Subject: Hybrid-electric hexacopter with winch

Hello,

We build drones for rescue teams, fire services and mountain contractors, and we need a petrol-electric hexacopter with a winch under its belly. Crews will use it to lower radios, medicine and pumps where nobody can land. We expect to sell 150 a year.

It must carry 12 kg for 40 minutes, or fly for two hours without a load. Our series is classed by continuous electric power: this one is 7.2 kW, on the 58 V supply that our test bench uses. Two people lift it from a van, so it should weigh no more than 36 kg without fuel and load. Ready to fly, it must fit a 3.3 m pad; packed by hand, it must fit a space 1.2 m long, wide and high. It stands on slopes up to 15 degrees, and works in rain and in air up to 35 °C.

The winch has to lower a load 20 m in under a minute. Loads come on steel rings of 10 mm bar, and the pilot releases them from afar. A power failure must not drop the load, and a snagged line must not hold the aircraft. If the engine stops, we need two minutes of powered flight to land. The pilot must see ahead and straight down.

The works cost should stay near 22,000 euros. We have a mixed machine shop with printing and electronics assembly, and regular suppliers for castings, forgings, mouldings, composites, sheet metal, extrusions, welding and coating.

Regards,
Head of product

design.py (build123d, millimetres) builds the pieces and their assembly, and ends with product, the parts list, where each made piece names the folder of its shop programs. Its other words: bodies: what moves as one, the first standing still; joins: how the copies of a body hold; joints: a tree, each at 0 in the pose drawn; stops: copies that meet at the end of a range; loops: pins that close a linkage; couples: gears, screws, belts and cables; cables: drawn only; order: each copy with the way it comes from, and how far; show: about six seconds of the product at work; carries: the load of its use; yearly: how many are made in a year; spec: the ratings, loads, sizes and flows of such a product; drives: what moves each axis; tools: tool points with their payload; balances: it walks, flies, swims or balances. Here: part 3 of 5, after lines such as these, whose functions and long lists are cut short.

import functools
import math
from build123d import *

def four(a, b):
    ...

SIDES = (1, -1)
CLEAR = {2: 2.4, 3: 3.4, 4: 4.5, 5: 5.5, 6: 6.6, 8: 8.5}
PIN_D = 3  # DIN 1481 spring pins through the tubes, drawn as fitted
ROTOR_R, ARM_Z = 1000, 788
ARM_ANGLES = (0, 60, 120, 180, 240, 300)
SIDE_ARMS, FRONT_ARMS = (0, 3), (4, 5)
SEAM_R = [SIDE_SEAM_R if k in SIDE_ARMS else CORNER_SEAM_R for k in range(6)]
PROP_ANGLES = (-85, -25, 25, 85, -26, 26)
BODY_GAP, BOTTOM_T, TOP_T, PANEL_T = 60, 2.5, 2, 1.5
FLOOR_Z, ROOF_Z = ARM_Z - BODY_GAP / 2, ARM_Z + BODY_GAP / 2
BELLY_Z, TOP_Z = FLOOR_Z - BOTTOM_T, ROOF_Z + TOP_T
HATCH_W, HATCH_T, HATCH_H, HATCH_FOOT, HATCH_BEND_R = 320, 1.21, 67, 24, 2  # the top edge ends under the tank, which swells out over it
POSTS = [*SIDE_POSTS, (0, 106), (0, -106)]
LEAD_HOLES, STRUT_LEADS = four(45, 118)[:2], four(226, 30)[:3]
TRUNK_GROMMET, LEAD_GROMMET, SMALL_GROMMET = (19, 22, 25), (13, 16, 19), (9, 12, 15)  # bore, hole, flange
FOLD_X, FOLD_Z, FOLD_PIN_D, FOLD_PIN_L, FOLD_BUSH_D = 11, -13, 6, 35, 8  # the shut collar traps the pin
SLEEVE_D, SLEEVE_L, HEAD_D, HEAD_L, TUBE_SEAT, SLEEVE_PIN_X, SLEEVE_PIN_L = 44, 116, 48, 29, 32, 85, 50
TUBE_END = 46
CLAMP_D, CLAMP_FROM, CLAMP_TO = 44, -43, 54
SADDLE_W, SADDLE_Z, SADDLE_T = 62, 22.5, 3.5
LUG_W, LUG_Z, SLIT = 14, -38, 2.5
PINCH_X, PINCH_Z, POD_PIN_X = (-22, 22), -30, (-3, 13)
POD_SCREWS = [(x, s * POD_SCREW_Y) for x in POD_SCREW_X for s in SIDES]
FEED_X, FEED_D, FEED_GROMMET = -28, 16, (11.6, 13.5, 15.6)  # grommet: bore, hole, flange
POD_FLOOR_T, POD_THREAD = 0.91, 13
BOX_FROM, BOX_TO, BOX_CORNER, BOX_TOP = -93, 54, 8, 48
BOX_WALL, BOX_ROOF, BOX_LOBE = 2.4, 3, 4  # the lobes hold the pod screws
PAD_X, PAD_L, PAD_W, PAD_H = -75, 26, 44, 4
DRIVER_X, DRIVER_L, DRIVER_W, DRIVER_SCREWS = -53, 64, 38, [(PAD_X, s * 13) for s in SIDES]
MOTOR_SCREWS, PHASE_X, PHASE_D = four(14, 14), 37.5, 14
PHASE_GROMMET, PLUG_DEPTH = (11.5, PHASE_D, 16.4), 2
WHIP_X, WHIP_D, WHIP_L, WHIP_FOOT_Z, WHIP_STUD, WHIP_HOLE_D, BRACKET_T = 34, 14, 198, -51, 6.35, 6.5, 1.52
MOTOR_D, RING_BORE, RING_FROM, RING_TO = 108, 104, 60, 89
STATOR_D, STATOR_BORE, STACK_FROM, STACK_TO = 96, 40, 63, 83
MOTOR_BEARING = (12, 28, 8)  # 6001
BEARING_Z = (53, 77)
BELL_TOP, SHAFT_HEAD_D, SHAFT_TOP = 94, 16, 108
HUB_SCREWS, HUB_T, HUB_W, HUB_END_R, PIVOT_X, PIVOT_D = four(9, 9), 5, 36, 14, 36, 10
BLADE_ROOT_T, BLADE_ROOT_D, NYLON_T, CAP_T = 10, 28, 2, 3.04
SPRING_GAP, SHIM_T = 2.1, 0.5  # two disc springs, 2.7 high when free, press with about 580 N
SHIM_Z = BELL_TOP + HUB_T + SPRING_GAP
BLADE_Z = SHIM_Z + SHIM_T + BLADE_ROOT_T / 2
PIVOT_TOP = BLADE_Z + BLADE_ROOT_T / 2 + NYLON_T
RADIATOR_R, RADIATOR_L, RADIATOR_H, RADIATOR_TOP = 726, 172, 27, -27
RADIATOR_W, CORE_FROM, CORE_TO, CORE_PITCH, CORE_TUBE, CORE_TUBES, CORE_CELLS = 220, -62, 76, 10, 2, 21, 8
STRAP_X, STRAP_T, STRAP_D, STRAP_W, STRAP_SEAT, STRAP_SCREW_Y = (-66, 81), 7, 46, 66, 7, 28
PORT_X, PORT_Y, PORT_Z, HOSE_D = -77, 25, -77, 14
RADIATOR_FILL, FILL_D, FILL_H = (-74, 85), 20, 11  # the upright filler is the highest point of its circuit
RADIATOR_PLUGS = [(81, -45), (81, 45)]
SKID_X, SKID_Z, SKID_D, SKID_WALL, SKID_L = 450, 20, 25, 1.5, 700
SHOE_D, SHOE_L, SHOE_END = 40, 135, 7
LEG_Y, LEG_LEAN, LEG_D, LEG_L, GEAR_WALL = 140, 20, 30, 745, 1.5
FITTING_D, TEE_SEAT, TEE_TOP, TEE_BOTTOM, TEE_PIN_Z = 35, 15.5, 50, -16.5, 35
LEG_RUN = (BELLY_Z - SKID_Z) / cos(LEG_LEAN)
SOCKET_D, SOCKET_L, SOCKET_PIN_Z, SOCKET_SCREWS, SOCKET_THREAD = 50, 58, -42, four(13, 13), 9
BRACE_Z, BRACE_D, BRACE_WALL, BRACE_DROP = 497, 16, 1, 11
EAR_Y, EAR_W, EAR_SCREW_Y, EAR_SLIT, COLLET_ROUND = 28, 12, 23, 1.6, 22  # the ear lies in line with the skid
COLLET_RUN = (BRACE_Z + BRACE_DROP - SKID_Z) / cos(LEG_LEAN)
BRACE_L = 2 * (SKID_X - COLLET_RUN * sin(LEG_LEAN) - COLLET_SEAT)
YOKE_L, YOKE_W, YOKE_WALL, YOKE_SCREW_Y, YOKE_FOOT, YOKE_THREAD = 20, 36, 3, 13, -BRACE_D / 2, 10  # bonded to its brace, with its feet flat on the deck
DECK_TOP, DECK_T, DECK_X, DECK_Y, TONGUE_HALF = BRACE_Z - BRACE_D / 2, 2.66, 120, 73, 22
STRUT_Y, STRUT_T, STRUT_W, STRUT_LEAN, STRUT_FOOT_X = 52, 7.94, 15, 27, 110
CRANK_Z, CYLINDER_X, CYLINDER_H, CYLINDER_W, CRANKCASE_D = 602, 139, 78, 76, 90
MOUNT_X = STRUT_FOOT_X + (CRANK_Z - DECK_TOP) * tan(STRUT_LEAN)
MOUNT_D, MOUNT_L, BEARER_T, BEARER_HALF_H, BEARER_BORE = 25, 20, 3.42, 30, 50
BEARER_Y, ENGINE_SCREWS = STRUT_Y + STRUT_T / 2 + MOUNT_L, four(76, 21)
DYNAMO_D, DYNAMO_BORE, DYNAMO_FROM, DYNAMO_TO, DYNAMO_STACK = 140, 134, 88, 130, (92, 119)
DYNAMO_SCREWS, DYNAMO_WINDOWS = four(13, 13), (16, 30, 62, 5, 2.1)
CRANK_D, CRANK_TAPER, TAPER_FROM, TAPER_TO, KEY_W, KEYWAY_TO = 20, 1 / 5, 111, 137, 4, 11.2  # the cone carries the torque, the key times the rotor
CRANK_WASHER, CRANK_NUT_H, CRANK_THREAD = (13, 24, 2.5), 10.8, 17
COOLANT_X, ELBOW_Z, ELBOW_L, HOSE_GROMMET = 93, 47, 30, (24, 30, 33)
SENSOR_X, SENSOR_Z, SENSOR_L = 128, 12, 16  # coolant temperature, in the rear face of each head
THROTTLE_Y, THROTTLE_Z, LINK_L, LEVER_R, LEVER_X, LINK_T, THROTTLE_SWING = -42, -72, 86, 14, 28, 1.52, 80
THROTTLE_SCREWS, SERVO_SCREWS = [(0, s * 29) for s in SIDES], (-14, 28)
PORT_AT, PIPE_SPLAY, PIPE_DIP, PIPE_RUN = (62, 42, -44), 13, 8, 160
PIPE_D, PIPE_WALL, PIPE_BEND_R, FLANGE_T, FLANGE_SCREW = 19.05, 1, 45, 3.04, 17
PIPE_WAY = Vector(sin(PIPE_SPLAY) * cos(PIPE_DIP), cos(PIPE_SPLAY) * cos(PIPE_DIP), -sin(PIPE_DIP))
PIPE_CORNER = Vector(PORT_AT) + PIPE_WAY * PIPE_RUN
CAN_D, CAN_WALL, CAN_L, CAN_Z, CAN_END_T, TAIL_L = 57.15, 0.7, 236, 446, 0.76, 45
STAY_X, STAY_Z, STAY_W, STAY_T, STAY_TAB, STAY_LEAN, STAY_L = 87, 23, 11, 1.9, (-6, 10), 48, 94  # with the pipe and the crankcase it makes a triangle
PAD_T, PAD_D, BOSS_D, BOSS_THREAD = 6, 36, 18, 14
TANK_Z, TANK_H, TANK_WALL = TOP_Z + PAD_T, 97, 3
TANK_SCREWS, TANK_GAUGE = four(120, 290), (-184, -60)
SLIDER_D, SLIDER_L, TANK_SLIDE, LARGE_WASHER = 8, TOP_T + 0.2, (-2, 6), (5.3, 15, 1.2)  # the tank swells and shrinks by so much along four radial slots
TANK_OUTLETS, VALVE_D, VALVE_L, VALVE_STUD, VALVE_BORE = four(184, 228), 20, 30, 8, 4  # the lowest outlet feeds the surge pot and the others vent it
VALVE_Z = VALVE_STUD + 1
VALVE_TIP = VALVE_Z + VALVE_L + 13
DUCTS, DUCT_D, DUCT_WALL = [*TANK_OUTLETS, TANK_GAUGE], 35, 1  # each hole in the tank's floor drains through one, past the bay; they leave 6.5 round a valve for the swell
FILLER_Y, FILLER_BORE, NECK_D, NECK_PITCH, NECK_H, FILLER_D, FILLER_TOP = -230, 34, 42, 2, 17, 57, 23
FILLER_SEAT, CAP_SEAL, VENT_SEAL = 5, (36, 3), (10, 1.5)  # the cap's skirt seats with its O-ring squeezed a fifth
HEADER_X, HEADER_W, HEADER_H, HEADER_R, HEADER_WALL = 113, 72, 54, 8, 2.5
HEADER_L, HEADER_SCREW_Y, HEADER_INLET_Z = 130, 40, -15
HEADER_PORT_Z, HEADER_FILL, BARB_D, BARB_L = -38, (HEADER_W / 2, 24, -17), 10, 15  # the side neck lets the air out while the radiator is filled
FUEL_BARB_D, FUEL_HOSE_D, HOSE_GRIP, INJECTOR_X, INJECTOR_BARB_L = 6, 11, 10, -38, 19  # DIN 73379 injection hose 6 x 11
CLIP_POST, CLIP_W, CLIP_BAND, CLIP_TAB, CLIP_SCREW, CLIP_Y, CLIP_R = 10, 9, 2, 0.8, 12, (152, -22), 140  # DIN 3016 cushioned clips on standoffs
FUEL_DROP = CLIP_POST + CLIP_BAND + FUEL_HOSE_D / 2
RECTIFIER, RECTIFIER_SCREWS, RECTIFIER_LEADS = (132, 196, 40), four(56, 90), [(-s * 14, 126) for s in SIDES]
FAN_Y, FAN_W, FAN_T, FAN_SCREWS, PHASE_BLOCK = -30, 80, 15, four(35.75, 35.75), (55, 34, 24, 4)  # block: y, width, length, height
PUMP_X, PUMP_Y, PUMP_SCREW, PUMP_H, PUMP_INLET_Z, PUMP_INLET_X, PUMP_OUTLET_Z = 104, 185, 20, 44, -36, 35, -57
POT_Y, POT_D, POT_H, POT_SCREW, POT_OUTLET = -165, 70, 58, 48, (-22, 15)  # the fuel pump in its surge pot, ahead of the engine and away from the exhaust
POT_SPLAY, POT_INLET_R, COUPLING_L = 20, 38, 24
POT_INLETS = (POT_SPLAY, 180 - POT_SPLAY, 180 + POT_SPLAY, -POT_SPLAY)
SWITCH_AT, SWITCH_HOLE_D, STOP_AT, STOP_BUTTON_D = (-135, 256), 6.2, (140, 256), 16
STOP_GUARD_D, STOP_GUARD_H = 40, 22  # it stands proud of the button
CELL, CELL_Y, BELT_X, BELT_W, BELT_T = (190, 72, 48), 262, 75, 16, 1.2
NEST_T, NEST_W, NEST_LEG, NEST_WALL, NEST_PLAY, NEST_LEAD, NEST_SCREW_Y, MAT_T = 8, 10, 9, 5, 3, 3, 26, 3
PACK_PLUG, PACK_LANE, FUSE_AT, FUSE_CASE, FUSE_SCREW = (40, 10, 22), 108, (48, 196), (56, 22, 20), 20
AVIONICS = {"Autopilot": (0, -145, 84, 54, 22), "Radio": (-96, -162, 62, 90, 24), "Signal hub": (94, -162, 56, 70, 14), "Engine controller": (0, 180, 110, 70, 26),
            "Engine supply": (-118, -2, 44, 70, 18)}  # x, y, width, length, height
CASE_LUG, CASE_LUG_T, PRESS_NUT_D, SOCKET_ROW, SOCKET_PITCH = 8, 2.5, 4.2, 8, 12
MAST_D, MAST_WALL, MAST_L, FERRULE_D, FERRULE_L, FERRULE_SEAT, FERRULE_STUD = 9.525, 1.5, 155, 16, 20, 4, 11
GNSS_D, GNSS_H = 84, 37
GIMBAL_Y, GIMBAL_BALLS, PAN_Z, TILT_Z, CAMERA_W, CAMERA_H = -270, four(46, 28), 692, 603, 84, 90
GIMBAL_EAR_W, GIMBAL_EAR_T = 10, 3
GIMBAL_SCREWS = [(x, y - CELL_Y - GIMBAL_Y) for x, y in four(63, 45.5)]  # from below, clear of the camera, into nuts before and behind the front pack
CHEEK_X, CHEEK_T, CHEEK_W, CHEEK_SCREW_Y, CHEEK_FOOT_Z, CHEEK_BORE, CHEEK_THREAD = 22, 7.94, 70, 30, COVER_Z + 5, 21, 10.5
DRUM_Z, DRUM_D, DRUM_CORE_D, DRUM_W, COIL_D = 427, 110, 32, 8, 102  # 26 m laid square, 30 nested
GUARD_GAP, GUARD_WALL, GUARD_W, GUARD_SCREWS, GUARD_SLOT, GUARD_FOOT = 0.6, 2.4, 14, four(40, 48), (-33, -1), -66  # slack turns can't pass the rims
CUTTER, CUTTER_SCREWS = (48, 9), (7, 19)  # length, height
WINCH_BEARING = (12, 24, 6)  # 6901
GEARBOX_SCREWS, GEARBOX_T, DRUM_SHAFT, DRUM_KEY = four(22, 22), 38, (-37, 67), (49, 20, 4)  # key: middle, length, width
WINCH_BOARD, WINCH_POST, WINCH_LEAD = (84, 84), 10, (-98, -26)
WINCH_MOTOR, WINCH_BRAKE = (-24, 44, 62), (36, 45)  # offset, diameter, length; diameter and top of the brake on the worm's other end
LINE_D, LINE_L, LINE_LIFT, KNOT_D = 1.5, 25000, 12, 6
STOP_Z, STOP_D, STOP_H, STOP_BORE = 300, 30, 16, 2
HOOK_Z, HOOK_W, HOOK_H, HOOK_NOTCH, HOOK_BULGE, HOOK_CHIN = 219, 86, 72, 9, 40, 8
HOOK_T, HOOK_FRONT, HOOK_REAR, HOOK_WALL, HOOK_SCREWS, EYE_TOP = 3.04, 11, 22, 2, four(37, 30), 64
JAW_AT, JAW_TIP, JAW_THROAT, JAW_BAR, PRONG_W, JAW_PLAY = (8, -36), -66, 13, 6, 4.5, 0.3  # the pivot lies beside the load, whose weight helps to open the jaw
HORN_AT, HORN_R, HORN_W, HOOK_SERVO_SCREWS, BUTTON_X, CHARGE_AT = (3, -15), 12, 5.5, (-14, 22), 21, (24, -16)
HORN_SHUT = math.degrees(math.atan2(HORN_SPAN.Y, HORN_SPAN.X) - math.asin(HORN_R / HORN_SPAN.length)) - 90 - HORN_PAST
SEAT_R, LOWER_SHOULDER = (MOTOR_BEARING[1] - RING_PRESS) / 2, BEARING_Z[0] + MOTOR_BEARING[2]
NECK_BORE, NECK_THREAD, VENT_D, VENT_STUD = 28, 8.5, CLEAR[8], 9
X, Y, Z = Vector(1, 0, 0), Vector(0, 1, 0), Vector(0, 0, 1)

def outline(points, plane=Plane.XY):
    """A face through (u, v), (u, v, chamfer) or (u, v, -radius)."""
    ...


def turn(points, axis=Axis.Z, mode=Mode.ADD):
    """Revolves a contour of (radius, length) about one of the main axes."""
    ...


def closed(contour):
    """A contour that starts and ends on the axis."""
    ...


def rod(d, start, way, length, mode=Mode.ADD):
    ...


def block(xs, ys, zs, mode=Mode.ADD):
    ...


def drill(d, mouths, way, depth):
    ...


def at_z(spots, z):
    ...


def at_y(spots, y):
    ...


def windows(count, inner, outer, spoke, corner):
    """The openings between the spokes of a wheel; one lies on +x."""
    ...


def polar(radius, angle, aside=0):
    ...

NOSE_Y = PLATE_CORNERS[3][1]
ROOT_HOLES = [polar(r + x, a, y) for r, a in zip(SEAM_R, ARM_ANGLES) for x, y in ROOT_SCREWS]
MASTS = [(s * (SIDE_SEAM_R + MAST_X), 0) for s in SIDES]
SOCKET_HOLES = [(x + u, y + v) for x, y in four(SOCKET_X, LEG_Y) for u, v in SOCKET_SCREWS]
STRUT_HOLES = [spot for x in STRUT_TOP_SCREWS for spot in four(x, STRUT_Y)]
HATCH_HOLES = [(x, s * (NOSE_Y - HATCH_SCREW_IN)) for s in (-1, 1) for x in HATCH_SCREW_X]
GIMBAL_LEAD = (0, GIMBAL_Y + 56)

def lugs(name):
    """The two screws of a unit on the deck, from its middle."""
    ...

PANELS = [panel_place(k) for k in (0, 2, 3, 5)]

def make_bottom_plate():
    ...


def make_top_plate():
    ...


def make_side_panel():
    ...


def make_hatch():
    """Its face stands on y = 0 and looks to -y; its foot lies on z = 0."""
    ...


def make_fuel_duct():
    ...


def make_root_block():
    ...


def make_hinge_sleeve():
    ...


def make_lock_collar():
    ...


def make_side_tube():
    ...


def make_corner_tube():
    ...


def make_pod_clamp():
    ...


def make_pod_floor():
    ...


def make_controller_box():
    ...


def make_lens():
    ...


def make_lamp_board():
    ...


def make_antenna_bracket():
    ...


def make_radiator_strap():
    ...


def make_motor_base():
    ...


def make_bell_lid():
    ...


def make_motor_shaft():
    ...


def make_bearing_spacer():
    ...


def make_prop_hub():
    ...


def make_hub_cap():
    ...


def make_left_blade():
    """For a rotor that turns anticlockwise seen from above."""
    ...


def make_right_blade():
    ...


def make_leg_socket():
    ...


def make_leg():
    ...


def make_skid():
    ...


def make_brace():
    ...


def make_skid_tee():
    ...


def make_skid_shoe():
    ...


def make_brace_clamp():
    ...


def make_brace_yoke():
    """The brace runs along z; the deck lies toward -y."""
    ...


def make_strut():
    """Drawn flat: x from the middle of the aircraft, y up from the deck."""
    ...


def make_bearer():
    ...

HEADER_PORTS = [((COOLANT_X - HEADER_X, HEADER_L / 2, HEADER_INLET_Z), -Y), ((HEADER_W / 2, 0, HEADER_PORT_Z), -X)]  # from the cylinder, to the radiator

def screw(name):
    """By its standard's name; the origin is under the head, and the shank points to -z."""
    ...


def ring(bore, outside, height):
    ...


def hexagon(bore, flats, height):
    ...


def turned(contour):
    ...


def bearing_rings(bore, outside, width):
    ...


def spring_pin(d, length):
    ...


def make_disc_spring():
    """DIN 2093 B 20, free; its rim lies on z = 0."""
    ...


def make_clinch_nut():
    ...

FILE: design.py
def make_outlet_boss():
    """It ends flush with the inside of the tank's floor."""
    return turned([(VALVE_BORE / 2, -TANK_WALL), (BARB_D / 2, -TANK_WALL, 0.4), (BARB_D / 2, 0), (BOSS_D / 2, 0), (BOSS_D / 2, 1.5), (6.5, 1.5), (6.5, VALVE_Z), (4, VALVE_Z), (4, 0), (VALVE_BORE / 2, 0)])


def make_fuel_valve():
    """Drawn open; z runs down from the tank's floor. A spring shuts it when the current is off."""
    r, foot = FUEL_BARB_D / 2, VALVE_Z + VALVE_L
    return turned([(VALVE_BORE / 2, VALVE_Z - VALVE_STUD), (4, VALVE_Z - VALVE_STUD, 0.5), (4, VALVE_Z), (VALVE_D / 2, VALVE_Z, 1), (VALVE_D / 2, foot, 2), (r, foot), (r, VALVE_TIP, 0.4), (VALVE_BORE / 2, VALVE_TIP)])


def hose_holder(d):
    """A cushioned P-clip; its tab lies under z = 0 and points to +x, and the hose runs along y."""
    middle = (0, -CLIP_BAND - d / 2)
    with BuildPart() as part:
        with BuildSketch(Plane.XZ):
            with Locations(middle):
                Circle(d / 2 + CLIP_BAND)
            Rectangle(CLIP_SCREW + CLIP_W / 2, CLIP_TAB, align=(Align.MIN, Align.MAX))
            with Locations(middle):
                Circle(d / 2, mode=Mode.SUBTRACT)
        extrude(amount=CLIP_W / 2, both=True)
        drill(CLEAR[3], [(CLIP_SCREW, 0, 0)], -Z, CLIP_TAB)
    return part.part


def make_coolant_sensor():
    with BuildPart() as part:
        turn(closed([(4, -8, 0.5), (4, 0), (4.5, 0), (4.5, SENSOR_L, 1)]))
        add(hexagon(8, 12, 6))
    return part.part


def make_fuel_coupling():
    r = FUEL_BARB_D / 2
    return turned([(5, -8, 0.5), (5, 0), (6.5, 0), (6.5, 12, 1), (r, 12), (r, COUPLING_L, 0.4), (r - 1, COUPLING_L), (r - 1, -8)])


def make_press_nut():
    """Its knurled shank stands on z = 0."""
    return turned([(1.5, -2.5), (2.8, -2.5), (2.8, 0), (PRESS_NUT_D / 2 + 0.045, 0), (PRESS_NUT_D / 2 + 0.045, 1.5), (1.5, 1.5)])


def make_radiator_cap():
    return turned([(FILL_D / 2, 3), (FILL_D / 2 + 2.5, 3), (FILL_D / 2 + 2.5, FILL_H + 3, 1), (0, FILL_H + 3), (0, FILL_H), (FILL_D / 2, FILL_H)])


def make_stop_button():
    """The panel's face is on z = 0."""
    r, guard = STOP_BUTTON_D / 2, STOP_GUARD_D / 2
    return turned(closed([(r - 0.6, -28), (r - 0.6, -12), (r, -12), (r, 0), (guard, 0), (guard, STOP_GUARD_H), (guard - 2, STOP_GUARD_H), (guard - 2, 3), (7, 3), (7, 10), (14.5, 10), (14.5, 20, -5)]))


def make_coolant_filler():
    return turned([(BARB_D / 2, -4, 0.4), (BARB_D / 2, 0), (BOSS_D / 2, 0), (BOSS_D / 2, 2), (7, 2), (7, 11, 0.6), (4, 11), (4, -4)])


def make_coolant_cap():
    return turned([(7, 3), (9, 3), (9, 13, 1), (4, 13), (4, 17, 0.5), (0, 17), (0, 11), (7, 11)])


def hose_clip(d):
    return ring(d, d + 1.2, 6)


def make_fuel_gauge():
    return turned(closed([(3, -77), (3, -6), (BARB_D / 2, -6), (BARB_D / 2, 0), (8, 0), (8, 12, 1)]))


def make_vent_valve():
    groove = 0.8 * VENT_SEAL[1]
    return turned([(4, -VENT_STUD, 0.5), (4, 0), (5, 0), (5, groove), (7.1, groove), (7.1, 0), (11, 0), (11, 7, -3), (1, 7), (1, -VENT_STUD)])


def make_gland():
    with BuildPart() as part:
        turn([(6, -8), (6, 5.5), (8.35, 5.5), (8.35, 22, 2.3), (3.5, 22), (3.5, -8)])
        add(hexagon(12, 15, 3.5))
    return part.part


def grommet(bore, hole, flange, wall):
    """In a wall that stands on z = 0."""
    lip = [(bore / 2, -1.5, 0.3), (flange / 2, -1.5, 0.6), (flange / 2, 0), (hole / 2, 0)]
    return turned(lip + [(r, wall - z, *ease) for r, z, *ease in lip[::-1]])


def make_toggle_switch():
    with BuildPart() as part:
        block((-6.5, 6.5), (-4, 4), (-13, -BOTTOM_T))
        block((-5, 5), (-0.4, 0.4), (-18.1, -13))
        turn(closed([(3, -BOTTOM_T), (3, 5), (1.35, 5), (1.6, 14.7, -1.2)]))
    return part.part


def o_ring(bore, cord):
    with BuildPart() as part:
        Torus((bore + cord) / 2, cord / 2)
    return part.part


def make_key():
    _, length, width = DRUM_KEY
    with BuildPart() as part:
        with BuildSketch():
            SlotOverall(length - 0.1, width - 0.02)
        extrude(amount=width)
    return part.part


def wound_stator(bore, outside, slots, stack, depth):
    """A laminated ring with a coil on each tooth."""
    root, (start, end) = outside / 2 - depth, stack
    with BuildPart() as part:
        with BuildSketch(Plane.XY.offset(start)):
            Circle(root)
            Circle(bore / 2, mode=Mode.SUBTRACT)
            with PolarLocations(outside / 2 - depth / 2 - 0.6, slots):
                Rectangle(depth + 1, 0.45 * math.tau * root / slots)
        extrude(amount=end - start)
        with BuildSketch(Plane.XY.offset(start - 3)):
            with PolarLocations(outside / 2 - depth / 2 - 0.5, slots):
                Rectangle(depth - 3, 0.92 * math.tau * root / slots)
        extrude(amount=end - start + 6)
    return part.part


def magnet_ring(outside, bore, gap, magnets, span, stack):
    with BuildPart() as part:
        turn([(bore / 2, span[0]), (outside / 2, span[0]), (outside / 2, span[1]), (bore / 2, span[1])])
        with BuildSketch(Plane.XY.offset(stack[0])):
            with PolarLocations((gap + bore) / 4 + 0.25, magnets):
                Rectangle((bore - gap) / 2 + 0.5, 0.8 * math.pi * gap / magnets)
        extrude(amount=stack[1] - stack[0])
    return part.part


def make_motor_stator():
    return wound_stator(STATOR_BORE, STATOR_D, 36, (STACK_FROM, STACK_TO), 16)


def make_motor_magnets():
    return magnet_ring(MOTOR_D, RING_BORE, STATOR_D + 1.2, 42, (RING_FROM, RING_TO), (STACK_FROM, STACK_TO))


DYNAMO_WEB = 12


def make_generator_stator():
    with BuildPart() as part:
        add(wound_stator(50, DYNAMO_BORE - 9, 24, (DYNAMO_STACK[0], DYNAMO_STACK[1] - 0.5), 22))
        turn([(14, DYNAMO_STACK[0]), (26, DYNAMO_STACK[0]), (26, DYNAMO_STACK[0] + DYNAMO_WEB), (14, DYNAMO_STACK[0] + DYNAMO_WEB)])
        drill(CLEAR[4], at_z(DYNAMO_SCREWS, DYNAMO_STACK[0]), Z, DYNAMO_WEB)
    return part.part


def make_generator_magnets():
    return magnet_ring(DYNAMO_D, DYNAMO_BORE, DYNAMO_BORE - 7.6, 28, (DYNAMO_FROM, DYNAMO_TO), DYNAMO_STACK)


def make_speed_controller():
    """Heat plate on z = 0, then the transistors, the board, and its capacitors and terminals."""
    start, end, half = DRIVER_X - DRIVER_L / 2, DRIVER_X + DRIVER_L / 2, DRIVER_W / 2
    with BuildPart() as part:
        block((start, end), (-half, half), (-6, 0))
        block((start + 16, end - 2), (2 - half, half - 2), (-8, -6))
        block((start, end), (-half, half), (-9.6, -8))
        for y in (-11, 0, 11):
            rod(9, (start + 2, y, -13.5), X, 22)
        block((FEED_X - 7, FEED_X + 7), (-9, 9), (-12, -9.6))
        drill(4.2, [(FEED_X, s * 2.3, -12) for s in SIDES], Z, PLUG_DEPTH)  # supply; then signal and lamp
        drill(3.2, [(FEED_X + s * 4, 0, -12) for s in SIDES], Z, PLUG_DEPTH)
        drill(3, at_z(DRIVER_SCREWS, 0), -Z, 6)
    return part.part


def make_whip_antenna():
    return turned([(0, -WHIP_L), (2.5, -WHIP_L, -1.5), (WHIP_D / 2, 80 - WHIP_L), (WHIP_D / 2, 0, 0.5), (WHIP_STUD / 2, 0), (WHIP_STUD / 2, 6), (0, 6)])


def make_gnss_antenna():
    r = GNSS_D / 2
    return turned([(4, 0), (FERRULE_D / 2 + 4, 0), (r, 12, -2), (r, GNSS_H - 9, -6), (r / 2, GNSS_H, -40), (0, GNSS_H), (0, FERRULE_STUD + 1), (4, FERRULE_STUD + 1)])


RADIATOR_HOLES = [(x, s * STRAP_SCREW_Y) for x in STRAP_X for s in SIDES]


def make_radiator():
    """Two passes of flat tubes from the inner tank; the louvred fins between them are drawn as a coarse grid."""
    bottom, cell = RADIATOR_TOP - RADIATOR_H, (CORE_TO - CORE_FROM) / CORE_CELLS
    with BuildPart() as part:
        with BuildSketch(Plane.XY.offset(bottom)):
            RectangleRounded(RADIATOR_L, RADIATOR_W, 4)
            with Locations(((CORE_FROM + CORE_TO) / 2, 0)):
                with GridLocations(cell, CORE_PITCH, CORE_CELLS, CORE_TUBES):
                    Rectangle(cell - 1, CORE_PITCH - CORE_TUBE, mode=Mode.SUBTRACT)
        extrude(amount=RADIATOR_H)
        for s in SIDES:
            rod(18, (PORT_X, s * PORT_Y, bottom), -Z, bottom - PORT_Z + 8)
            rod(BARB_D, (PORT_X, s * PORT_Y, PORT_Z), -X, 22)
        rod(FILL_D, (*RADIATOR_FILL, RADIATOR_TOP), Z, FILL_H)
        drill(FILL_D - 4, [(*RADIATOR_FILL, RADIATOR_TOP + FILL_H)], -Z, FILL_H + 12)
        for x, y in RADIATOR_PLUGS:
            rod(9, (x, y, bottom), -Z, 5)
        drill(3, at_z(RADIATOR_HOLES, RADIATOR_TOP), -Z, 8)
    return part.part


def port_plane(s):
    """The face of an exhaust port, with x in the upright plane of the pipe, pointing down."""
    way = Vector(s * PIPE_WAY.X, PIPE_WAY.Y, PIPE_WAY.Z)
    return Plane((s * PORT_AT[0], *PORT_AT[1:]), x_dir=(-Z + way * way.Z).normalized(), z_dir=way)


PORT_SCREWS = [port_plane(s).from_local_coords((0, k * FLANGE_SCREW)) for s in SIDES for k in SIDES]
SUMP_Z = -CRANKCASE_D / 2 - 1
SENSOR_SEATS = [(s * SENSOR_X, CYLINDER_W / 2, SENSOR_Z) for s in SIDES]

def make_engine():
    """Crankcase, water jackets, heads and plug caps, about the crank's middle."""
    with BuildPart() as part:
        rod(CRANKCASE_D, (0, -58, 0), Y, 116)
        chamfer(part.edges().filter_by(GeomType.CIRCLE), 10)
        rod(BEARER_BORE - 2, (0, -88, 0), Y, 88 + DYNAMO_STACK[0])
        rod(27.9, (0, 0, 0), Y, DYNAMO_STACK[0] + 6)
        with BuildSketch(Plane.YZ):
            RectangleRounded(CYLINDER_W - 14, CYLINDER_H - 12, 14)
        extrude(amount=CYLINDER_X - 2, both=True)
        block((-22, 22), (-38, 38), (SUMP_Z, 0))
        for s in SIDES:
            for start, length in ((62, 54), (119, CYLINDER_X - 119)):
                with BuildSketch(Plane.YZ.offset(s * start)):
                    RectangleRounded(CYLINDER_W, CYLINDER_H, 10)
                extrude(amount=s * length)
            rod(16, (s * CYLINDER_X, 0, 0), X * s, 14)
            rod(24, (s * (CYLINDER_X + 10), 0, 0), X * s, 24)
            rod(20, (s * (CYLINDER_X + 21), 0, 0), Z, 32)
            rod(14, (s * COOLANT_X, 0, 0), Z, ELBOW_Z + 7)
            rod(BARB_D, (s * COOLANT_X, 0, ELBOW_Z), Y, ELBOW_L)
            rod(14, (s * COOLANT_X, -12, 0), -Z, CYLINDER_H / 2 + 4)  # drain plug
            for y, z in four(CYLINDER_W / 2 - 10, CYLINDER_H / 2 - 10):  # head bolts
                rod(9, (s * CYLINDER_X, y, z), X * s, 5)
            rod(BARB_D, (s * PUMP_X, 0, 0), Y, CYLINDER_W / 2 + 17)
            with BuildSketch(port_plane(s)):
                SlotOverall(2 * FLANGE_SCREW + 14, 27, rotation=90)
            extrude(amount=-34)
            drill(PIPE_D - 2, [port_plane(s).origin], -port_plane(s).z_dir, 20)
        for x, z in ENGINE_SCREWS:
            rod(12, (x, -BEARER_Y, z), Y, 2 * BEARER_Y)
        drill(CRANK_D + 0.1, [(0, -60, 0)], Y, 170)
        for s in SIDES:
            drill(5, at_y(ENGINE_SCREWS, s * BEARER_Y), -Y * s, 12)
        for k, spot in enumerate(PORT_SCREWS):
            drill(4, [spot], -port_plane(SIDES[k // 2]).z_dir, 10)
        drill(4, at_y(DYNAMO_SCREWS, DYNAMO_STACK[0]), -Y, 10)
        drill(4, at_z(THROTTLE_SCREWS, SUMP_Z), Z, 10)
        drill(8, SENSOR_SEATS, -Y, 10)
    return part.part


def make_crankshaft():
    """Its output end with the key; the webs, rods and pistons stay in the engine."""
    with BuildPart() as part:
        end = TAPER_TO - 1
        turn(closed([(CRANK_D / 2, -59.5), (CRANK_D / 2, TAPER_FROM), ((CRANK_D - CRANK_TAPER * (end - TAPER_FROM)) / 2, end), (6, end), (6, end + CRANK_THREAD, 0.8)]))
        block((0, KEYWAY_TO - 0.3), (0.02 - KEY_W / 2, KEY_W / 2 - 0.02), (TAPER_FROM + 5, TAPER_TO - 7))
    return part.part


SERVO_Y, SERVO_FACE_X = THROTTLE_Y + LINK_L, 16


def make_throttle_body():
    """With its injector, air filter and servo bracket, about the crank's middle."""
    with BuildPart() as part:
        block((-22, 22), (-38, 38), (SUMP_Z, SUMP_Z - 5))
        with BuildSketch(Plane.XY.offset(SUMP_Z)):
            RectangleRounded(44, 46, 8)
        extrude(amount=THROTTLE_Z - 22 - SUMP_Z)
        with BuildSketch(Plane.XZ.offset(20)):
            with Locations((0, THROTTLE_Z)):
                RectangleRounded(44, 30, 10)
        extrude(amount=40)
        with BuildSketch(Plane.XZ.offset(60)):
            with Locations((0, THROTTLE_Z - 8)):
                RectangleRounded(54, 48, 6)
        extrude(amount=42)
        block((SERVO_FACE_X - 6, SERVO_FACE_X), (20, SERVO_Y + 33), (THROTTLE_Z - 13, THROTTLE_Z + 13))
        block((0, 30), (SERVO_Y - 10.3, SERVO_Y + 24.3), (THROTTLE_Z - 7.8, THROTTLE_Z + 7.8), Mode.SUBTRACT)
        rod(14, (-20, 0, THROTTLE_Z), -X, -14 - INJECTOR_X)
        rod(FUEL_BARB_D, (INJECTOR_X, 0, THROTTLE_Z), -Y, INJECTOR_BARB_L)
        drill(CLEAR[4], at_z(THROTTLE_SCREWS, SUMP_Z), -Z, 5)
        drill(7.6, at_z(THROTTLE_SCREWS, SUMP_Z - 5), -Z, 60)
        drill(6.1, [(22, THROTTLE_Y, THROTTLE_Z)], -X, 40)
        drill(3, [(SERVO_FACE_X, SERVO_Y + y, THROTTLE_Z) for y in SERVO_SCREWS], -X, 6)
    return part.part


def lever(shaft_d, shaft_from):
    """A shaft along z with its lever toward x; the lever's face is at z = 0."""
    with BuildPart() as part:
        with BuildSketch():
            with Locations((LEVER_R / 2, 0)):
                SlotCenterToCenter(LEVER_R, 9)
        extrude(amount=-3.5)
        rod(shaft_d, (0, 0, 0), -Z, shaft_from)
        drill(3, [(LEVER_R, 0, 0)], -Z, 3.5)
    return part.part


def make_throttle_shaft():
    return lever(6, LEVER_X + 17.9)


def make_throttle_horn():
    return lever(6, 11.9)


def make_throttle_servo():
    """Along z, its lugs on z = 0."""
    with BuildPart() as part:
        block((-10, 24), (-7.5, 7.5), (-22, 6))
        block((SERVO_SCREWS[0] - 4, SERVO_SCREWS[1] + 4), (-7.5, 7.5), (0, 2.5))
        drill(CLEAR[3], [(x, 0, 0) for x in SERVO_SCREWS], Z, 2.5)
        drill(6.1, [(0, 0, 0)], Z, 6)
    return part.part


def make_engine_mount():
    """A rubber bobbin with a stud at one end and a thread in the other."""
    return turned([(0, -8), (3, -8, 0.5), (3, 0), (MOUNT_D / 2, 0), (MOUNT_D / 2, 2), (MOUNT_D / 2 - 2, MOUNT_L / 2, -12), (MOUNT_D / 2, MOUNT_L - 2), (MOUNT_D / 2, MOUNT_L), (3, MOUNT_L), (3, MOUNT_L - 9), (0, MOUNT_L - 9)])


def make_rectifier():
    width, length, height = RECTIFIER
    with BuildPart() as part:
        with BuildSketch():
            RectangleRounded(width, length, 6)
        extrude(amount=-height)
        for x in range(-54, 55, 9):
            block((x - 3, x + 3), (-length / 2 + 4, length / 2), (-height, 12 - height), Mode.SUBTRACT)
        for x, y in FAN_SCREWS:
            rod(9, (x, FAN_Y + y, -height), Z, 14)
        middle, across_block, along_block, drop = PHASE_BLOCK
        block((-across_block / 2, across_block / 2), (middle - along_block / 2, middle + along_block / 2), (14 - height, -height - drop))
        drill(4, at_z(RECTIFIER_SCREWS, 0), -Z, 10)
        drill(4, [(x, FAN_Y + y, -height) for x, y in FAN_SCREWS], Z, 12)
    return part.part


def make_rectifier_fan():
    """With its finger guard; it blows up into the fins."""
    with BuildPart() as part:
        with BuildSketch():
            RectangleRounded(FAN_W, FAN_W, 4)
            for wheel in ((10, 15, 25, 3, 1), (14, 27, 37.5, 3, 1)):
                add(windows(*wheel), mode=Mode.SUBTRACT)
        extrude(amount=-FAN_T)
        drill(CLEAR[4], at_z(FAN_SCREWS, 0), -Z, FAN_T)
    return part.part


def pump(d, height, screw, ports):
    """It hangs from z = 0; each port is a start, a way, a diameter and a length."""
    with BuildPart() as part:
        with BuildSketch():
            SlotCenterToCenter(2 * screw, 12)
        extrude(amount=-8)
        turn(closed([(d / 2, -height, 3), (d / 2, 0)]))
        for start, way, size, length in ports:
            rod(size, start, way, length)
        drill(4, [(s * screw, 0, 0) for s in SIDES], -Z, 8)
    return part.part


def make_coolant_pump():
    return pump(46, PUMP_H, PUMP_SCREW, [((0, 0, 0), -Z, BARB_D, -PUMP_OUTLET_Z), ((0, 0, PUMP_INLET_Z), X, BARB_D, PUMP_INLET_X)])


POT_PORTS = [(Vector(*polar(POT_INLET_R, a), -FUEL_DROP), Vector(polar(1, a))) for a in POT_INLETS]


def make_fuel_pump():
    pot = pump(POT_D, POT_H, POT_SCREW, [((*POT_OUTLET, -POT_H), -Z, FUEL_BARB_D, BARB_L), *((mouth, -way, 15, 8) for mouth, way in POT_PORTS)])
    with BuildPart() as part:
        add(pot)
        for mouth, way in POT_PORTS:
            drill(10, [mouth], -way, 9)
    return part.part


def case(width, length, height, corner=4):
    with BuildPart() as part:
        with BuildSketch():
            RectangleRounded(width, length, corner)
        extrude(amount=height)
        chamfer(part.edges().group_by(Axis.Z)[-1], 1.5)
    return part.part


def avionics(name):
    """A cased unit with rows of keyed sockets in the end that faces the middle of the deck, and grooves in its lid. The engine controller has more sockets in its flanks."""
    _, y, width, length, height = AVIONICS[name]
    end = -math.copysign(length / 2, y)
    with BuildPart() as part:
        add(case(width, length, height))
        for column in range(-int(width // 28), int(width // 28) + 1):
            x = SOCKET_PITCH * column
            for z in range(4, height - 6, SOCKET_ROW)[:2]:
                block((x - 4.5, x + 4.5), (end, end * (1 - 10 / length)), (z, z + 5), Mode.SUBTRACT)
            block((x - 1.5, x + 1.5), (6 - length / 2, length / 2 - 6), (height - 1.5, height), Mode.SUBTRACT)
        if name == "Engine controller":
            for s in SIDES:
                for column in range(-2, 3):
                    block((s * width / 2, s * (width / 2 - 5)), (SOCKET_PITCH * column - 4.5, SOCKET_PITCH * column + 4.5), (4, 9), Mode.SUBTRACT)
        with BuildSketch():
            with Locations(lugs(name)):
                RectangleRounded(CASE_LUG, CASE_LUG + 6, 2.5)
        extrude(amount=CASE_LUG_T)
        drill(CLEAR[3], at_z(lugs(name), 0), Z, CASE_LUG_T)
    return part.part


def make_battery():
    """With its mated plug on the side that faces the hatch."""
    width, depth, height = PACK_PLUG
    with BuildPart() as part:
        add(case(*CELL))
        block((-width / 2, width / 2), (0, CELL[1] / 2 + depth), ((CELL[2] - height) / 2, (CELL[2] + height) / 2))
    return part.part


def floor_unit(size):
    """A fuse holder or a pack's switch, screwed from below."""
    with BuildPart() as part:
        add(case(*size))
        drill(3, [(s * FUSE_SCREW, 0, 0) for s in SIDES], Z, 6)
    return part.part


def make_battery_strap():
    stack = BOTTOM_T + MAT_T + CELL[2]
    with BuildPart() as part:
        with BuildSketch(Plane.YZ):
            with Locations((0, stack / 2 - BOTTOM_T)):
                RectangleRounded(CELL[1] + 2 * BELT_T, stack + 2 * BELT_T, BELT_T)
                Rectangle(CELL[1], stack, mode=Mode.SUBTRACT)
        extrude(amount=BELT_W / 2, both=True)
    return part.part


def make_gimbal_base():
    """Two plates with four damping balls between them, and the pan motor; z = 0 is the belly."""
    with BuildPart() as part:
        for top in (0, -32):
            with BuildSketch(Plane.XY.offset(top)):
                RectangleRounded(122, 84, 16)
            extrude(amount=-8 if top == 0 else -4)
        for ball, ear in zip(GIMBAL_BALLS, GIMBAL_SCREWS):
            with Locations((*ball, -20)):
                Sphere(13)
            with BuildSketch():
                SlotCenterPoint((Vector(ball) + Vector(ear)) / 2, ear, GIMBAL_EAR_W)
            extrude(amount=-GIMBAL_EAR_T)
        turn(closed([(31, PAN_Z - BELLY_Z), (36, PAN_Z - BELLY_Z + 8), (36, -34), (26, -34), (26, -4)]))
        block((-8, 8), (-39, 0), (PAN_Z - BELLY_Z + 8, -12))  # cover of the leads
        for s in SIDES:
            rod(6, (s * 20, 0, -20), -Y, 23)  # screw heads of the pan housing
        drill(12.1, [(0, 0, PAN_Z - BELLY_Z)], Z, 12)
        drill(CLEAR[3], at_z(GIMBAL_SCREWS, 0), -Z, GIMBAL_EAR_T)
    return part.part


def make_gimbal_yoke():
    """z = 0 is the tilt axis."""
    top, inner, bridge = PAN_Z - TILT_Z - 0.3, CAMERA_W / 2 + 0.5, 62
    with BuildPart() as part:
        turn(closed([(22, bridge + 2), (28, bridge + 8), (30, top), (6, top), (6, top + 12.2)]))
        arch = [(inner + 12, 0), (inner + 12, 24, -20), (16, bridge + 6, -10)]
        extrude(outline([*arch, *((-p[0], *p[1:]) for p in arch[::-1]), (-inner, 0), (-inner, 22, -10), (-14, bridge - 4, -8), (14, bridge - 4, -8), (inner, 22, -10), (inner, 0)], Plane.XZ.offset(-50)), 12)
        block((-16, 16), (0, 50), (bridge, bridge + 6))
        for s in SIDES:
            with BuildSketch(Plane.YZ.offset(s * inner)):
                Circle(21)
                with Locations((25, 6)):
                    Rectangle(50, 20)
            extrude(amount=s * 12)
            drill(12.1, [(s * inner, 0, 0)], X * s, 8)
    return part.part


def make_gimbal_camera():
    with BuildPart() as part:
        with BuildSketch(Plane.YZ):
            Circle(CAMERA_H / 2 - 1)
        extrude(amount=CAMERA_W / 2, both=True)
        fillet(part.edges().filter_by(GeomType.CIRCLE), 20)
        with BuildSketch(Plane.XZ):
            with Locations((0, 8)):
                RectangleRounded(66, 62, 22)
        extrude(amount=40)
        rod(50, (0, 0, 12), -Y, 46)
        drill(41.2, [(0, -46, 12)], Y, 2)
        rod(12, (-CAMERA_W / 2 - 8.4, 0, 0), X, CAMERA_W + 16.8)
    return part.part


def make_winch_gearmotor():
    """Its face is on z = 0; its motor points to -y and its brake to +y."""
    (worm, motor_d, motor_l), (brake_d, brake_top) = WINCH_MOTOR, WINCH_BRAKE
    with BuildPart() as part:
        with BuildSketch():
            RectangleRounded(58, 58, 7)
            with Locations((worm, -4)):
                RectangleRounded(46, 50, 6)
        extrude(amount=GEARBOX_T + 6)
        rod(motor_d, (worm, -29, GEARBOX_T / 2 + 4), -Y, motor_l)
        rod(brake_d, (worm, 0, GEARBOX_T / 2 + 4), Y, brake_top)
        drill(22.1, [(0, 0, 0)], Z, GEARBOX_T + 6)
        drill(4, at_z(GEARBOX_SCREWS, 0), Z, 10)
    return part.part


def make_winch_output():
    with BuildPart() as part:
        add(ring(12, 22, GEARBOX_T + 2))
        block((0, 7.8), (-DRUM_KEY[2] / 2, DRUM_KEY[2] / 2), (0, GEARBOX_T + 2), Mode.SUBTRACT)
    return part.part


def make_line_cutter():
    """In the guard's coordinates; the line runs free in its slot until the hot wire is let go across it."""
    length, height = CUTTER
    with BuildPart() as part:
        block((-length / 2, length / 2), (GUARD_FOOT - height, GUARD_FOOT), (-GUARD_W / 2, GUARD_W / 2))
        block((3 - length / 2, 0), (GUARD_FOOT - height, GUARD_FOOT), (-DRUM_W / 2, DRUM_W / 2), Mode.SUBTRACT)
        drill(CLEAR[3], [(x, GUARD_FOOT, 0) for x in CUTTER_SCREWS], -Y, height)
    return part.part


def make_line_end():
    """The eye splice and the knot under the stop; z = 0 is the top of the hook's eye."""
    stop = STOP_Z - HOOK_Z - EYE_TOP
    with BuildPart() as part:
        with Locations((0, 0, -2)):
            Torus(3.6, 0.9, rotation=(0, 90, 0))
        rod(LINE_D, (0, 0, 1.3), Z, stop + STOP_H - 1.3)
        with Locations((0, 0, stop - math.sqrt(KNOT_D ** 2 / 4 - 4))):
            Sphere(KNOT_D / 2)
    return part.part


def make_hook_servo():
    """Its output face is on z = 0."""
    with BuildPart() as part:
        block((-9, 17), (-6.5, 6.5), (0, 19.5))
        block((HOOK_SERVO_SCREWS[0] - 2.5, HOOK_SERVO_SCREWS[1] + 2.5), (-6.5, 6.5), (0, 2))
        drill(CLEAR[2], [(x, 0, 0) for x in HOOK_SERVO_SCREWS], Z, 2)
        drill(4.1, [(0, 0, 0)], Z, 5)
    return part.part


def make_hook_horn():
    with BuildPart() as part:
        with BuildSketch(Plane.XY.offset(-0.4)):
            with Locations((HORN_R / 2, 0)):
                SlotCenterToCenter(HORN_R, HORN_W)
        extrude(amount=-2.2)
        rod(4, (0, 0, -1), Z, 5.9)
        rod(3, (HORN_R, 0, -1), -Z, 2 * HOOK_T - 1 + JAW_PLAY)
    return part.part


def make_charge_socket():
    return turned([(0, -13), (3.25, -13), (3.25, -8), (4, -8), (4, 0), (5, 0), (5, 2), (2.85, 2), (2.85, -7.5), (0, -7.5)])


def make_hook_button():
    return turned(closed([(6, -12), (6, 0), (9, 0), (9, 11, 1.5)]))


# ---------------------------------------------------------------- where the copies stand
def facing(origin, z, x=None):
    """A place whose own z points along z."""
    return (Plane(origin, z_dir=z) if x is None else Plane(origin, x_dir=x, z_dir=z)).location


def each(places, spots, way):
    """In each place a screw, pin or nut on each spot, its head toward way."""
    return [place * facing(spot, way) for place in places for spot in spots]


HERE = [Location()]
FOLDS = [Rot(0, 0, a) * Pos(r, 0, ARM_Z) for a, r in zip(ARM_ANGLES, SEAM_R)]
PODS = [Rot(0, 0, a) * Pos(ROTOR_R, 0, ARM_Z) for a in ARM_ANGLES]
ROTORS = [Pos(pod.position) * Rot(0, 0, a) for pod, a in zip(PODS, PROP_ANGLES)]
PIVOTS = [rotor * Rot(0, 0, a) * Pos(PIVOT_X, 0, 0) for rotor in ROTORS for a in (0, 180)]
SIDE_PODS = [PODS[k] for k in SIDE_ARMS]
RADIATORS = [Rot(0, 0, ARM_ANGLES[k]) * Pos(RADIATOR_R, 0, ARM_Z) for k in SIDE_ARMS]
HANDS = [Rot(0, 0, 0), Rot(0, 0, 180)]
SKIDS = [hand * Pos(SKID_X, 0, SKID_Z) * Rot(0, -LEG_LEAN, 0) for hand in HANDS]
LEGS = [skid * Pos(0, s * LEG_Y, 0) for skid in SKIDS for s in SIDES]
STRUTS = [hand * facing((0, s * STRUT_Y, DECK_TOP), -Y, X) for hand in HANDS for s in SIDES]
ENGINE = Pos(0, 0, CRANK_Z)
CRANK = ENGINE * facing((0, 0, 0), Y, X)
PORTS = [ENGINE * port_plane(s).location for s in SIDES]
SILENCER = facing((-CAN_L / 2, PIPE_CORNER.Y, CAN_Z), X, -Z)
MOUNTS = [facing((x, s * (STRUT_Y + STRUT_T / 2), CRANK_Z), Y * s) for s in SIDES for x in (MOUNT_X, -MOUNT_X)]
LEVERS = [ENGINE * facing((LEVER_X, y, THROTTLE_Z), X, -Z) for y in (THROTTLE_Y, SERVO_Y)]
TANK = Pos(0, 0, TANK_Z)
FILLER = TANK * Pos(0, FILLER_Y, TANK_H)
HEADER_TOP = BELLY_Z - PAD_T
HEADERS = [Pos(s * HEADER_X, 0, HEADER_TOP) for s in SIDES]
TANK_SEATS, HEADER_SEATS = each([TANK], at_z(TANK_SCREWS, 0), Z), each(HEADERS, [(0, s * HEADER_SCREW_Y, 0) for s in SIDES], -Z)
HEADER_BARBS = [header * facing((s * x, y, z), (-s * way.X, -way.Y, 0)) for s, header in zip(SIDES, HEADERS) for (x, y, z), way in HEADER_PORTS]
HEADER_NECKS = [header * facing((s * HEADER_FILL[0], *HEADER_FILL[1:]), X * s) for s, header in zip(SIDES, HEADERS)]
OUTLETS = each([TANK], at_z(TANK_OUTLETS, 0), -Z)
STAYS = [ENGINE * facing((s * STAY_X, BEARER_Y + BEARER_T, STAY_Z), Y, X) for s in SIDES]
FAN, POT = Pos(0, FAN_Y, BELLY_Z - RECTIFIER[2]), Pos(0, POT_Y, BELLY_Z)
COUPLINGS = [POT * facing(mouth, way) for mouth, way in POT_PORTS]
SEATS = {name: Pos(x, y, TOP_Z) for name, (x, y, *_) in AVIONICS.items()}
MAST_FEET = [Pos(x, y, TOP_Z) for x, y in MASTS]
MAST_H = MAST_L + 2 * FERRULE_SEAT
CHEEKS = [facing((s * CHEEK_X, 0, DRUM_Z), -X * s, -Y * s) for s in SIDES]
DRUM = facing((0, 0, DRUM_Z), X, Y)
GEARBOX = DRUM * Pos(0, 0, CHEEK_X + CHEEK_T)
WINCH_CARD = facing((-CHEEK_X - CHEEK_T - WINCH_POST, 0, DRUM_Z), -X, -Y)
HOOK = facing((0, HOOK_T / 2, HOOK_Z), -Y, X)  # z = 0 is the back of the spine
HOOK_BACK = HOOK * Rot(0, 180, 0)
HOOK_SERVO, HORN = (HOOK * Pos(*HORN_AT) * Rot(0, 0, angle) * Rot(180, 0, 0) for angle in (90, HORN_SHUT))
JAW = HOOK * Pos(*JAW_AT, HOOK_T)
GIMBAL = Pos(0, GIMBAL_Y, TILT_Z)
# The tip of each hose barb and the way it points: the tank valves' four, the surge pot's four, the pump's, the injector's
FUEL_BARBS = [*((Vector(x, y, TANK_Z - VALVE_TIP), -Z) for x, y in TANK_OUTLETS), *((POT.position + mouth + way * COUPLING_L, way) for mouth, way in POT_PORTS),
              (POT.position + Vector(*POT_OUTLET, -POT_H - BARB_L), -Z), (Vector(INJECTOR_X, -INJECTOR_BARB_L, CRANK_Z + THROTTLE_Z), -Y)]


def coolant_barbs(s):
    """In the order of the flow: pump out, cylinder in and out at its top, header tank in and out, radiator in and out, pump in."""
    port = RADIATOR_R + PORT_X - 22
    return [(Vector(s * x, y, z), way) for x, y, z, way in (
        (PUMP_X, PUMP_Y, BELLY_Z + PUMP_OUTLET_Z, -Z), (PUMP_X, CYLINDER_W / 2 + 17, CRANK_Z, Y), (COOLANT_X, ELBOW_L, CRANK_Z + ELBOW_Z, Y),
        (COOLANT_X, HEADER_L / 2 + BARB_L, HEADER_TOP + HEADER_INLET_Z, Y), (HEADER_X + HEADER_W / 2 + BARB_L, 0, HEADER_TOP + HEADER_PORT_Z, X * s),
        *((port, -side * PORT_Y, ARM_Z + PORT_Z, -X * s) for side in SIDES), (PUMP_X + PUMP_INLET_X, PUMP_Y, BELLY_Z + PUMP_INLET_Z, X * s))]


# Fasteners by their use; all are stainless, and those of motors, hubs and engine go in with thread lock
SCREWS = {"Root screw": "ISO7380 M4x10", "Post screw": "ISO7380 M4x10", "Hatch screw": "ISO7380 M4x8", "Socket screw": "ISO7380 M4x10", "Strut screw": "ISO4762 M4x12",
          "Unit screw": "ISO7380 M4x10", "Gimbal screw": "ISO7380 M3x8", "Tank screw": "ISO7380 M5x8", "Header screw": "ISO7380 M5x12", "Bus screw": "ISO7380 M3x6", "Stop screw": "ISO7380 M3x10",
          "Fuse screw": "ISO7380 M3x8", "Holder screw": "ISO7380 M3x5", "Standoff screw": "ISO7380 M3x6", "Belly screw": "ISO7380 M3x6", "Pinch screw": "ISO4762 M4x14",
          "Pod screw": "ISO4762 M4x16", "Motor screw": "ISO7380 M4x10", "Driver screw": "ISO7380 M3x12", "Shaft screw": "ISO7380 M5x10", "Hub screw": "ISO7380 M4x12",
          "Pivot screw": "ISO7380 M5x12", "Radiator screw": "ISO4762 M3x40", "Ear screw": "ISO4762 M3x12", "Deck screw": "ISO4762 M4x10", "Mount screw": "ISO4762 M6x10",
          "Engine screw": "ISO4762 M5x14", "Stator screw": "ISO4762 M4x20", "Exhaust screw": "ISO4762 M4x12", "Throttle screw": "ISO4762 M4x12", "Servo screw": "ISO4762 M3x8",
          "Gearbox screw": "ISO7380 M4x16", "Card screw": "ISO7380 M4x6", "Spacer screw": "ISO7380 M4x12", "Cover screw": "ISO7380 M4x14", "Hook screw": "TAPPING 2.9x19", "Hook servo screw": "ISO4762 M2x5",
          "Boss screw": "ISO4762 M5x12", "Stay screw": "ISO4762 M4x10", "Fan screw": "ISO4762 M4x25", "Case screw": "ISO7380 M3x8", "Guard screw": "TAPPING 2.9x16"}

if __name__ == "__main__":
    fastener = {use: screw(name) for use, name in SCREWS.items()}

    def screws(use, *places):
        return [place * fastener[use] for group in places for place in group]

    def copies(piece, places, offset=Location()):
        return [place * offset * piece for place in places]

    along_arm = facing((TUBE_SEAT, 0, 0), X, -Z)
    at_tip = facing((CLAMP_TO, 0, 0), X, -Z)
    lens = make_lens()
    motor_rings, winch_rings = bearing_rings(*MOTOR_BEARING), bearing_rings(*WINCH_BEARING)
    motor_seats = [(0, 0, z) for z in BEARING_Z]
    assembly = Compound(children=[
        Pos(0, 0, BELLY_Z) * make_bottom_plate(),  # Bottom plate-1
        Pos(0, 0, ROOF_Z) * make_top_plate(),  # Top plate-1
        *copies(grommet(*TRUNK_GROMMET, BOTTOM_T), each(HERE, at_z(LEAD_HOLES, BELLY_Z), Z)),  # Trunk grommet
        *copies(grommet(*TRUNK_GROMMET, TOP_T), each(HERE, at_z(LEAD_HOLES, ROOF_Z), Z)),  # Deck grommet
        *copies(grommet(*LEAD_GROMMET, BOTTOM_T), each(HERE, at_z(RECTIFIER_LEADS + STRUT_LEADS, BELLY_Z), Z)),  # Lead grommet
        Pos(*GIMBAL_LEAD, BELLY_Z) * grommet(*SMALL_GROMMET, BOTTOM_T),  # Small grommet-1
        *copies(make_fuel_duct(), each(HERE, at_z(DUCTS, BELLY_Z), Z)),  # Fuel duct
        *copies(make_side_panel(), PANELS, facing((0, PANEL_T / 2, ARM_Z), -Y, X)),  # Side panel
        *copies(make_hatch(), HANDS, Pos(0, -NOSE_Y, FLOOR_Z)),  # Hatch
        *copies(make_clinch_nut(), each(HERE, at_z(HATCH_HOLES, FLOOR_Z + HATCH_T), Z)),  # Clinch nut
        *screws("Hatch screw", each(HERE, at_z(HATCH_HOLES, BELLY_Z), -Z)),  # Hatch screw
        *copies(hexagon(4, 8, BODY_GAP), each(HERE, at_z(POSTS, FLOOR_Z), Z)),  # Post
        *screws("Post screw", each(HERE, at_z(POSTS, BELLY_Z), -Z), each(HERE, at_z(POSTS, TOP_Z), Z)),  # Post screw
        *copies(make_root_block(), FOLDS),  # Root block
        *screws("Root screw", each(HERE, at_z(ROOT_HOLES, BELLY_Z), -Z), each(HERE, at_z(ROOT_HOLES, TOP_Z), Z)),  # Root screw
        *copies(turned(closed([(FOLD_PIN_D / 2, 0, 0.6), (FOLD_PIN_D / 2, FOLD_PIN_L, 0.6)])), each(FOLDS, [(FOLD_X, -FOLD_PIN_L / 2, FOLD_Z)], Y)),  # Fold pin
        *copies(ring(FOLD_PIN_D + 0.04, FOLD_BUSH_D + 0.03, 12), each(FOLDS, [(FOLD_X, -6, FOLD_Z)], Y)),  # Fold bush
        *copies(make_hinge_sleeve(), FOLDS),  # Hinge sleeve
        *copies(make_lock_collar(), FOLDS),  # Lock collar
        *copies(make_side_tube(), [FOLDS[k] for k in SIDE_ARMS], along_arm),  # Side tube
        *copies(make_corner_tube(), [FOLDS[k] for k in range(6) if k not in SIDE_ARMS], along_arm),  # Corner tube
        *copies(spring_pin(PIN_D, SLEEVE_PIN_L), each(FOLDS, [(SLEEVE_PIN_X, 0, 0)], Y)),  # Sleeve pin
        *copies(make_pod_clamp(), PODS),  # Pod clamp
        *copies(spring_pin(PIN_D, 45), each(PODS, [(x, 0, 0) for x in POD_PIN_X], Y)),  # Pod pin
        *screws("Pinch screw", [pod * facing((x, -LUG_W / 2 - BRACKET_T * (k in SIDE_ARMS and x > 0), PINCH_Z), -Y) for k, pod in enumerate(PODS) for x in PINCH_X]),  # Pinch screw
        *copies(make_pod_floor(), PODS, Pos(0, 0, SADDLE_Z)),  # Pod floor
        *copies(grommet(*FEED_GROMMET, POD_FLOOR_T), PODS, Pos(FEED_X, 0, SADDLE_Z)),  # Feed grommet
        *copies(make_controller_box(), PODS),  # Controller box
        *copies(grommet(*PHASE_GROMMET, BOX_ROOF), PODS, Pos(PHASE_X, 0, BOX_TOP - BOX_ROOF)),  # Phase grommet
        *screws("Pod screw", each(PODS, at_z(POD_SCREWS, SADDLE_Z - SADDLE_T), -Z)),  # Pod screw
        *copies(make_speed_controller(), PODS, Pos(0, 0, BOX_TOP - BOX_ROOF)),  # Speed controller
        *screws("Driver screw", each(PODS, at_z(DRIVER_SCREWS, BOX_TOP + PAD_H), Z)),  # Driver screw
        *copies(make_lamp_board(), PODS, facing((TUBE_END, 0, 0), X, -Z)),  # Lamp board
        *copies(lens, PODS[:4], at_tip),  # Red lens
        *copies(lens, PODS[4:], at_tip),  # Green lens
        *copies(make_antenna_bracket(), SIDE_PODS),  # Antenna bracket
        *copies(make_whip_antenna(), SIDE_PODS, Pos(WHIP_X, 0, WHIP_FOOT_Z - BRACKET_T)),  # Whip antenna
        *copies(hexagon(WHIP_STUD, 8, 2), SIDE_PODS, Pos(WHIP_X, 0, WHIP_FOOT_Z)),  # Antenna nut
        *copies(make_motor_base(), PODS),  # Motor base
        *screws("Motor screw", each(PODS, at_z(MOTOR_SCREWS, BOX_TOP - BOX_ROOF), -Z)),  # Motor screw
        *copies(make_motor_stator(), PODS),  # Motor stator
        *copies(motor_rings[1], each(PODS, motor_seats, Z)),  # Motor bearing outer
        *copies(motor_rings[0], each(PODS, motor_seats, Z)),  # Motor bearing inner
        *copies(make_bearing_spacer(), ROTORS, Pos(0, 0, LOWER_SHOULDER)),  # Bearing spacer
        *copies(make_motor_shaft(), ROTORS),  # Motor shaft
        *copies(make_bell_lid(), ROTORS),  # Bell lid
        *copies(make_motor_magnets(), ROTORS),  # Magnet ring
        *copies(ring(*LARGE_WASHER), ROTORS, Pos(0, 0, BEARING_Z[0] - LARGE_WASHER[2])),  # Shaft washer
        *screws("Shaft screw", each(ROTORS, [(0, 0, BEARING_Z[0] - LARGE_WASHER[2])], -Z)),  # Shaft screw
        *copies(make_prop_hub(), ROTORS, Pos(0, 0, BELL_TOP)),  # Prop hub
        *screws("Hub screw", each(ROTORS, at_z(HUB_SCREWS, BELL_TOP + HUB_T), Z)),  # Hub screw
        *copies(make_disc_spring(), [place for pivot in PIVOTS for s in SIDES for place in each([pivot], [(0, 0, SHIM_Z - SPRING_GAP / 2)], -Z * s)]),  # Disc spring
        *copies(ring(10.1, 22, SHIM_T), PIVOTS, Pos(0, 0, SHIM_Z)),  # Blade shim
        *copies(make_left_blade(), [p for k, p in enumerate(PIVOTS) if k // 2 % 2 == 0], Pos(0, 0, BLADE_Z)),  # Left blade
        *copies(make_right_blade(), [p for k, p in enumerate(PIVOTS) if k // 2 % 2], Pos(0, 0, BLADE_Z)),  # Right blade

        *copies(ring(10.5, 20, NYLON_T), PIVOTS, Pos(0, 0, PIVOT_TOP - NYLON_T)),  # Blade washer
        *copies(make_hub_cap(), ROTORS, Pos(0, 0, PIVOT_TOP)),  # Hub cap
        *screws("Pivot screw", each(PIVOTS, [(0, 0, PIVOT_TOP + CAP_T)], Z)),  # Pivot screw
        *copies(make_radiator(), RADIATORS),  # Radiator
        *copies(make_radiator_cap(), RADIATORS, Pos(*RADIATOR_FILL, RADIATOR_TOP)),  # Radiator cap
        *copies(make_radiator_strap(), [place * facing((x - STRAP_T / 2, 0, 0), X, Y) for place in RADIATORS for x in STRAP_X]),  # Radiator strap
        *screws("Radiator screw", each(RADIATORS, at_z(RADIATOR_HOLES, STRAP_SEAT), Z)),  # Radiator screw
        *copies(make_leg_socket(), LEGS, Pos(0, 0, LEG_RUN)),  # Leg socket
        *screws("Socket screw", each(HERE, at_z(SOCKET_HOLES, FLOOR_Z), Z)),  # Socket screw
        *copies(make_leg(), LEGS, Pos(0, 0, TEE_SEAT)),  # Leg
        *copies(make_skid_tee(), LEGS),  # Skid tee
        *copies(make_skid(), SKIDS, facing((0, -SKID_L / 2, 0), Y, -Z)),  # Skid
        *copies(make_skid_shoe(), [skid * facing((0, s * (SKID_L / 2 + SHOE_END - SHOE_L), 0), Y * s) for skid in SKIDS for s in SIDES]),  # Skid shoe
        *copies(spring_pin(PIN_D, 36), each(LEGS, [(0, 0, LEG_RUN + SOCKET_PIN_Z)], Y) + each(LEGS, [(0, 0, TEE_PIN_Z)], Y) + each(LEGS, [(0, 0, 0)], X)),  # Gear pin
        *copies(make_brace_clamp(), LEGS, Pos(0, 0, COLLET_RUN)),  # Brace clamp
        *screws("Ear screw", each(LEGS, [(EAR_W / 2, EAR_SCREW_Y, COLLET_RUN)], X)),  # Ear screw
        *copies(make_brace(), each(HERE, [(-BRACE_L / 2, s * LEG_Y, BRACE_Z) for s in SIDES], X)),  # Brace
        *copies(make_brace_yoke(), [facing((-YOKE_L / 2, s * LEG_Y, BRACE_Z), X, Y) for s in SIDES]),  # Brace yoke
        *copies(make_strut(), STRUTS),  # Strut
        *screws("Strut screw", each(HERE, at_z(STRUT_HOLES, FLOOR_Z), Z)),  # Strut screw
        *copies(make_engine_mount(), MOUNTS),  # Engine mount
        *copies(make_bearer(), [facing((0, s * BEARER_Y, CRANK_Z), Y * s, X) for s in SIDES]),  # Bearer
        *copies(grommet(*HOSE_GROMMET, BEARER_T), each([ENGINE], [(s * PUMP_X, BEARER_Y, 0) for s in SIDES], Y)),  # Hose grommet
        *screws("Mount screw", each(MOUNTS, [(0, 0, MOUNT_L + BEARER_T)], Z)),  # Mount screw
        *screws("Engine screw", *(each([ENGINE], at_y(ENGINE_SCREWS, s * (BEARER_Y + BEARER_T)), Y * s) for s in SIDES)),  # Engine screw
        ENGINE * make_engine(),  # Engine-1
        *copies(make_coolant_sensor(), each([ENGINE], SENSOR_SEATS, Y)),  # Coolant sensor
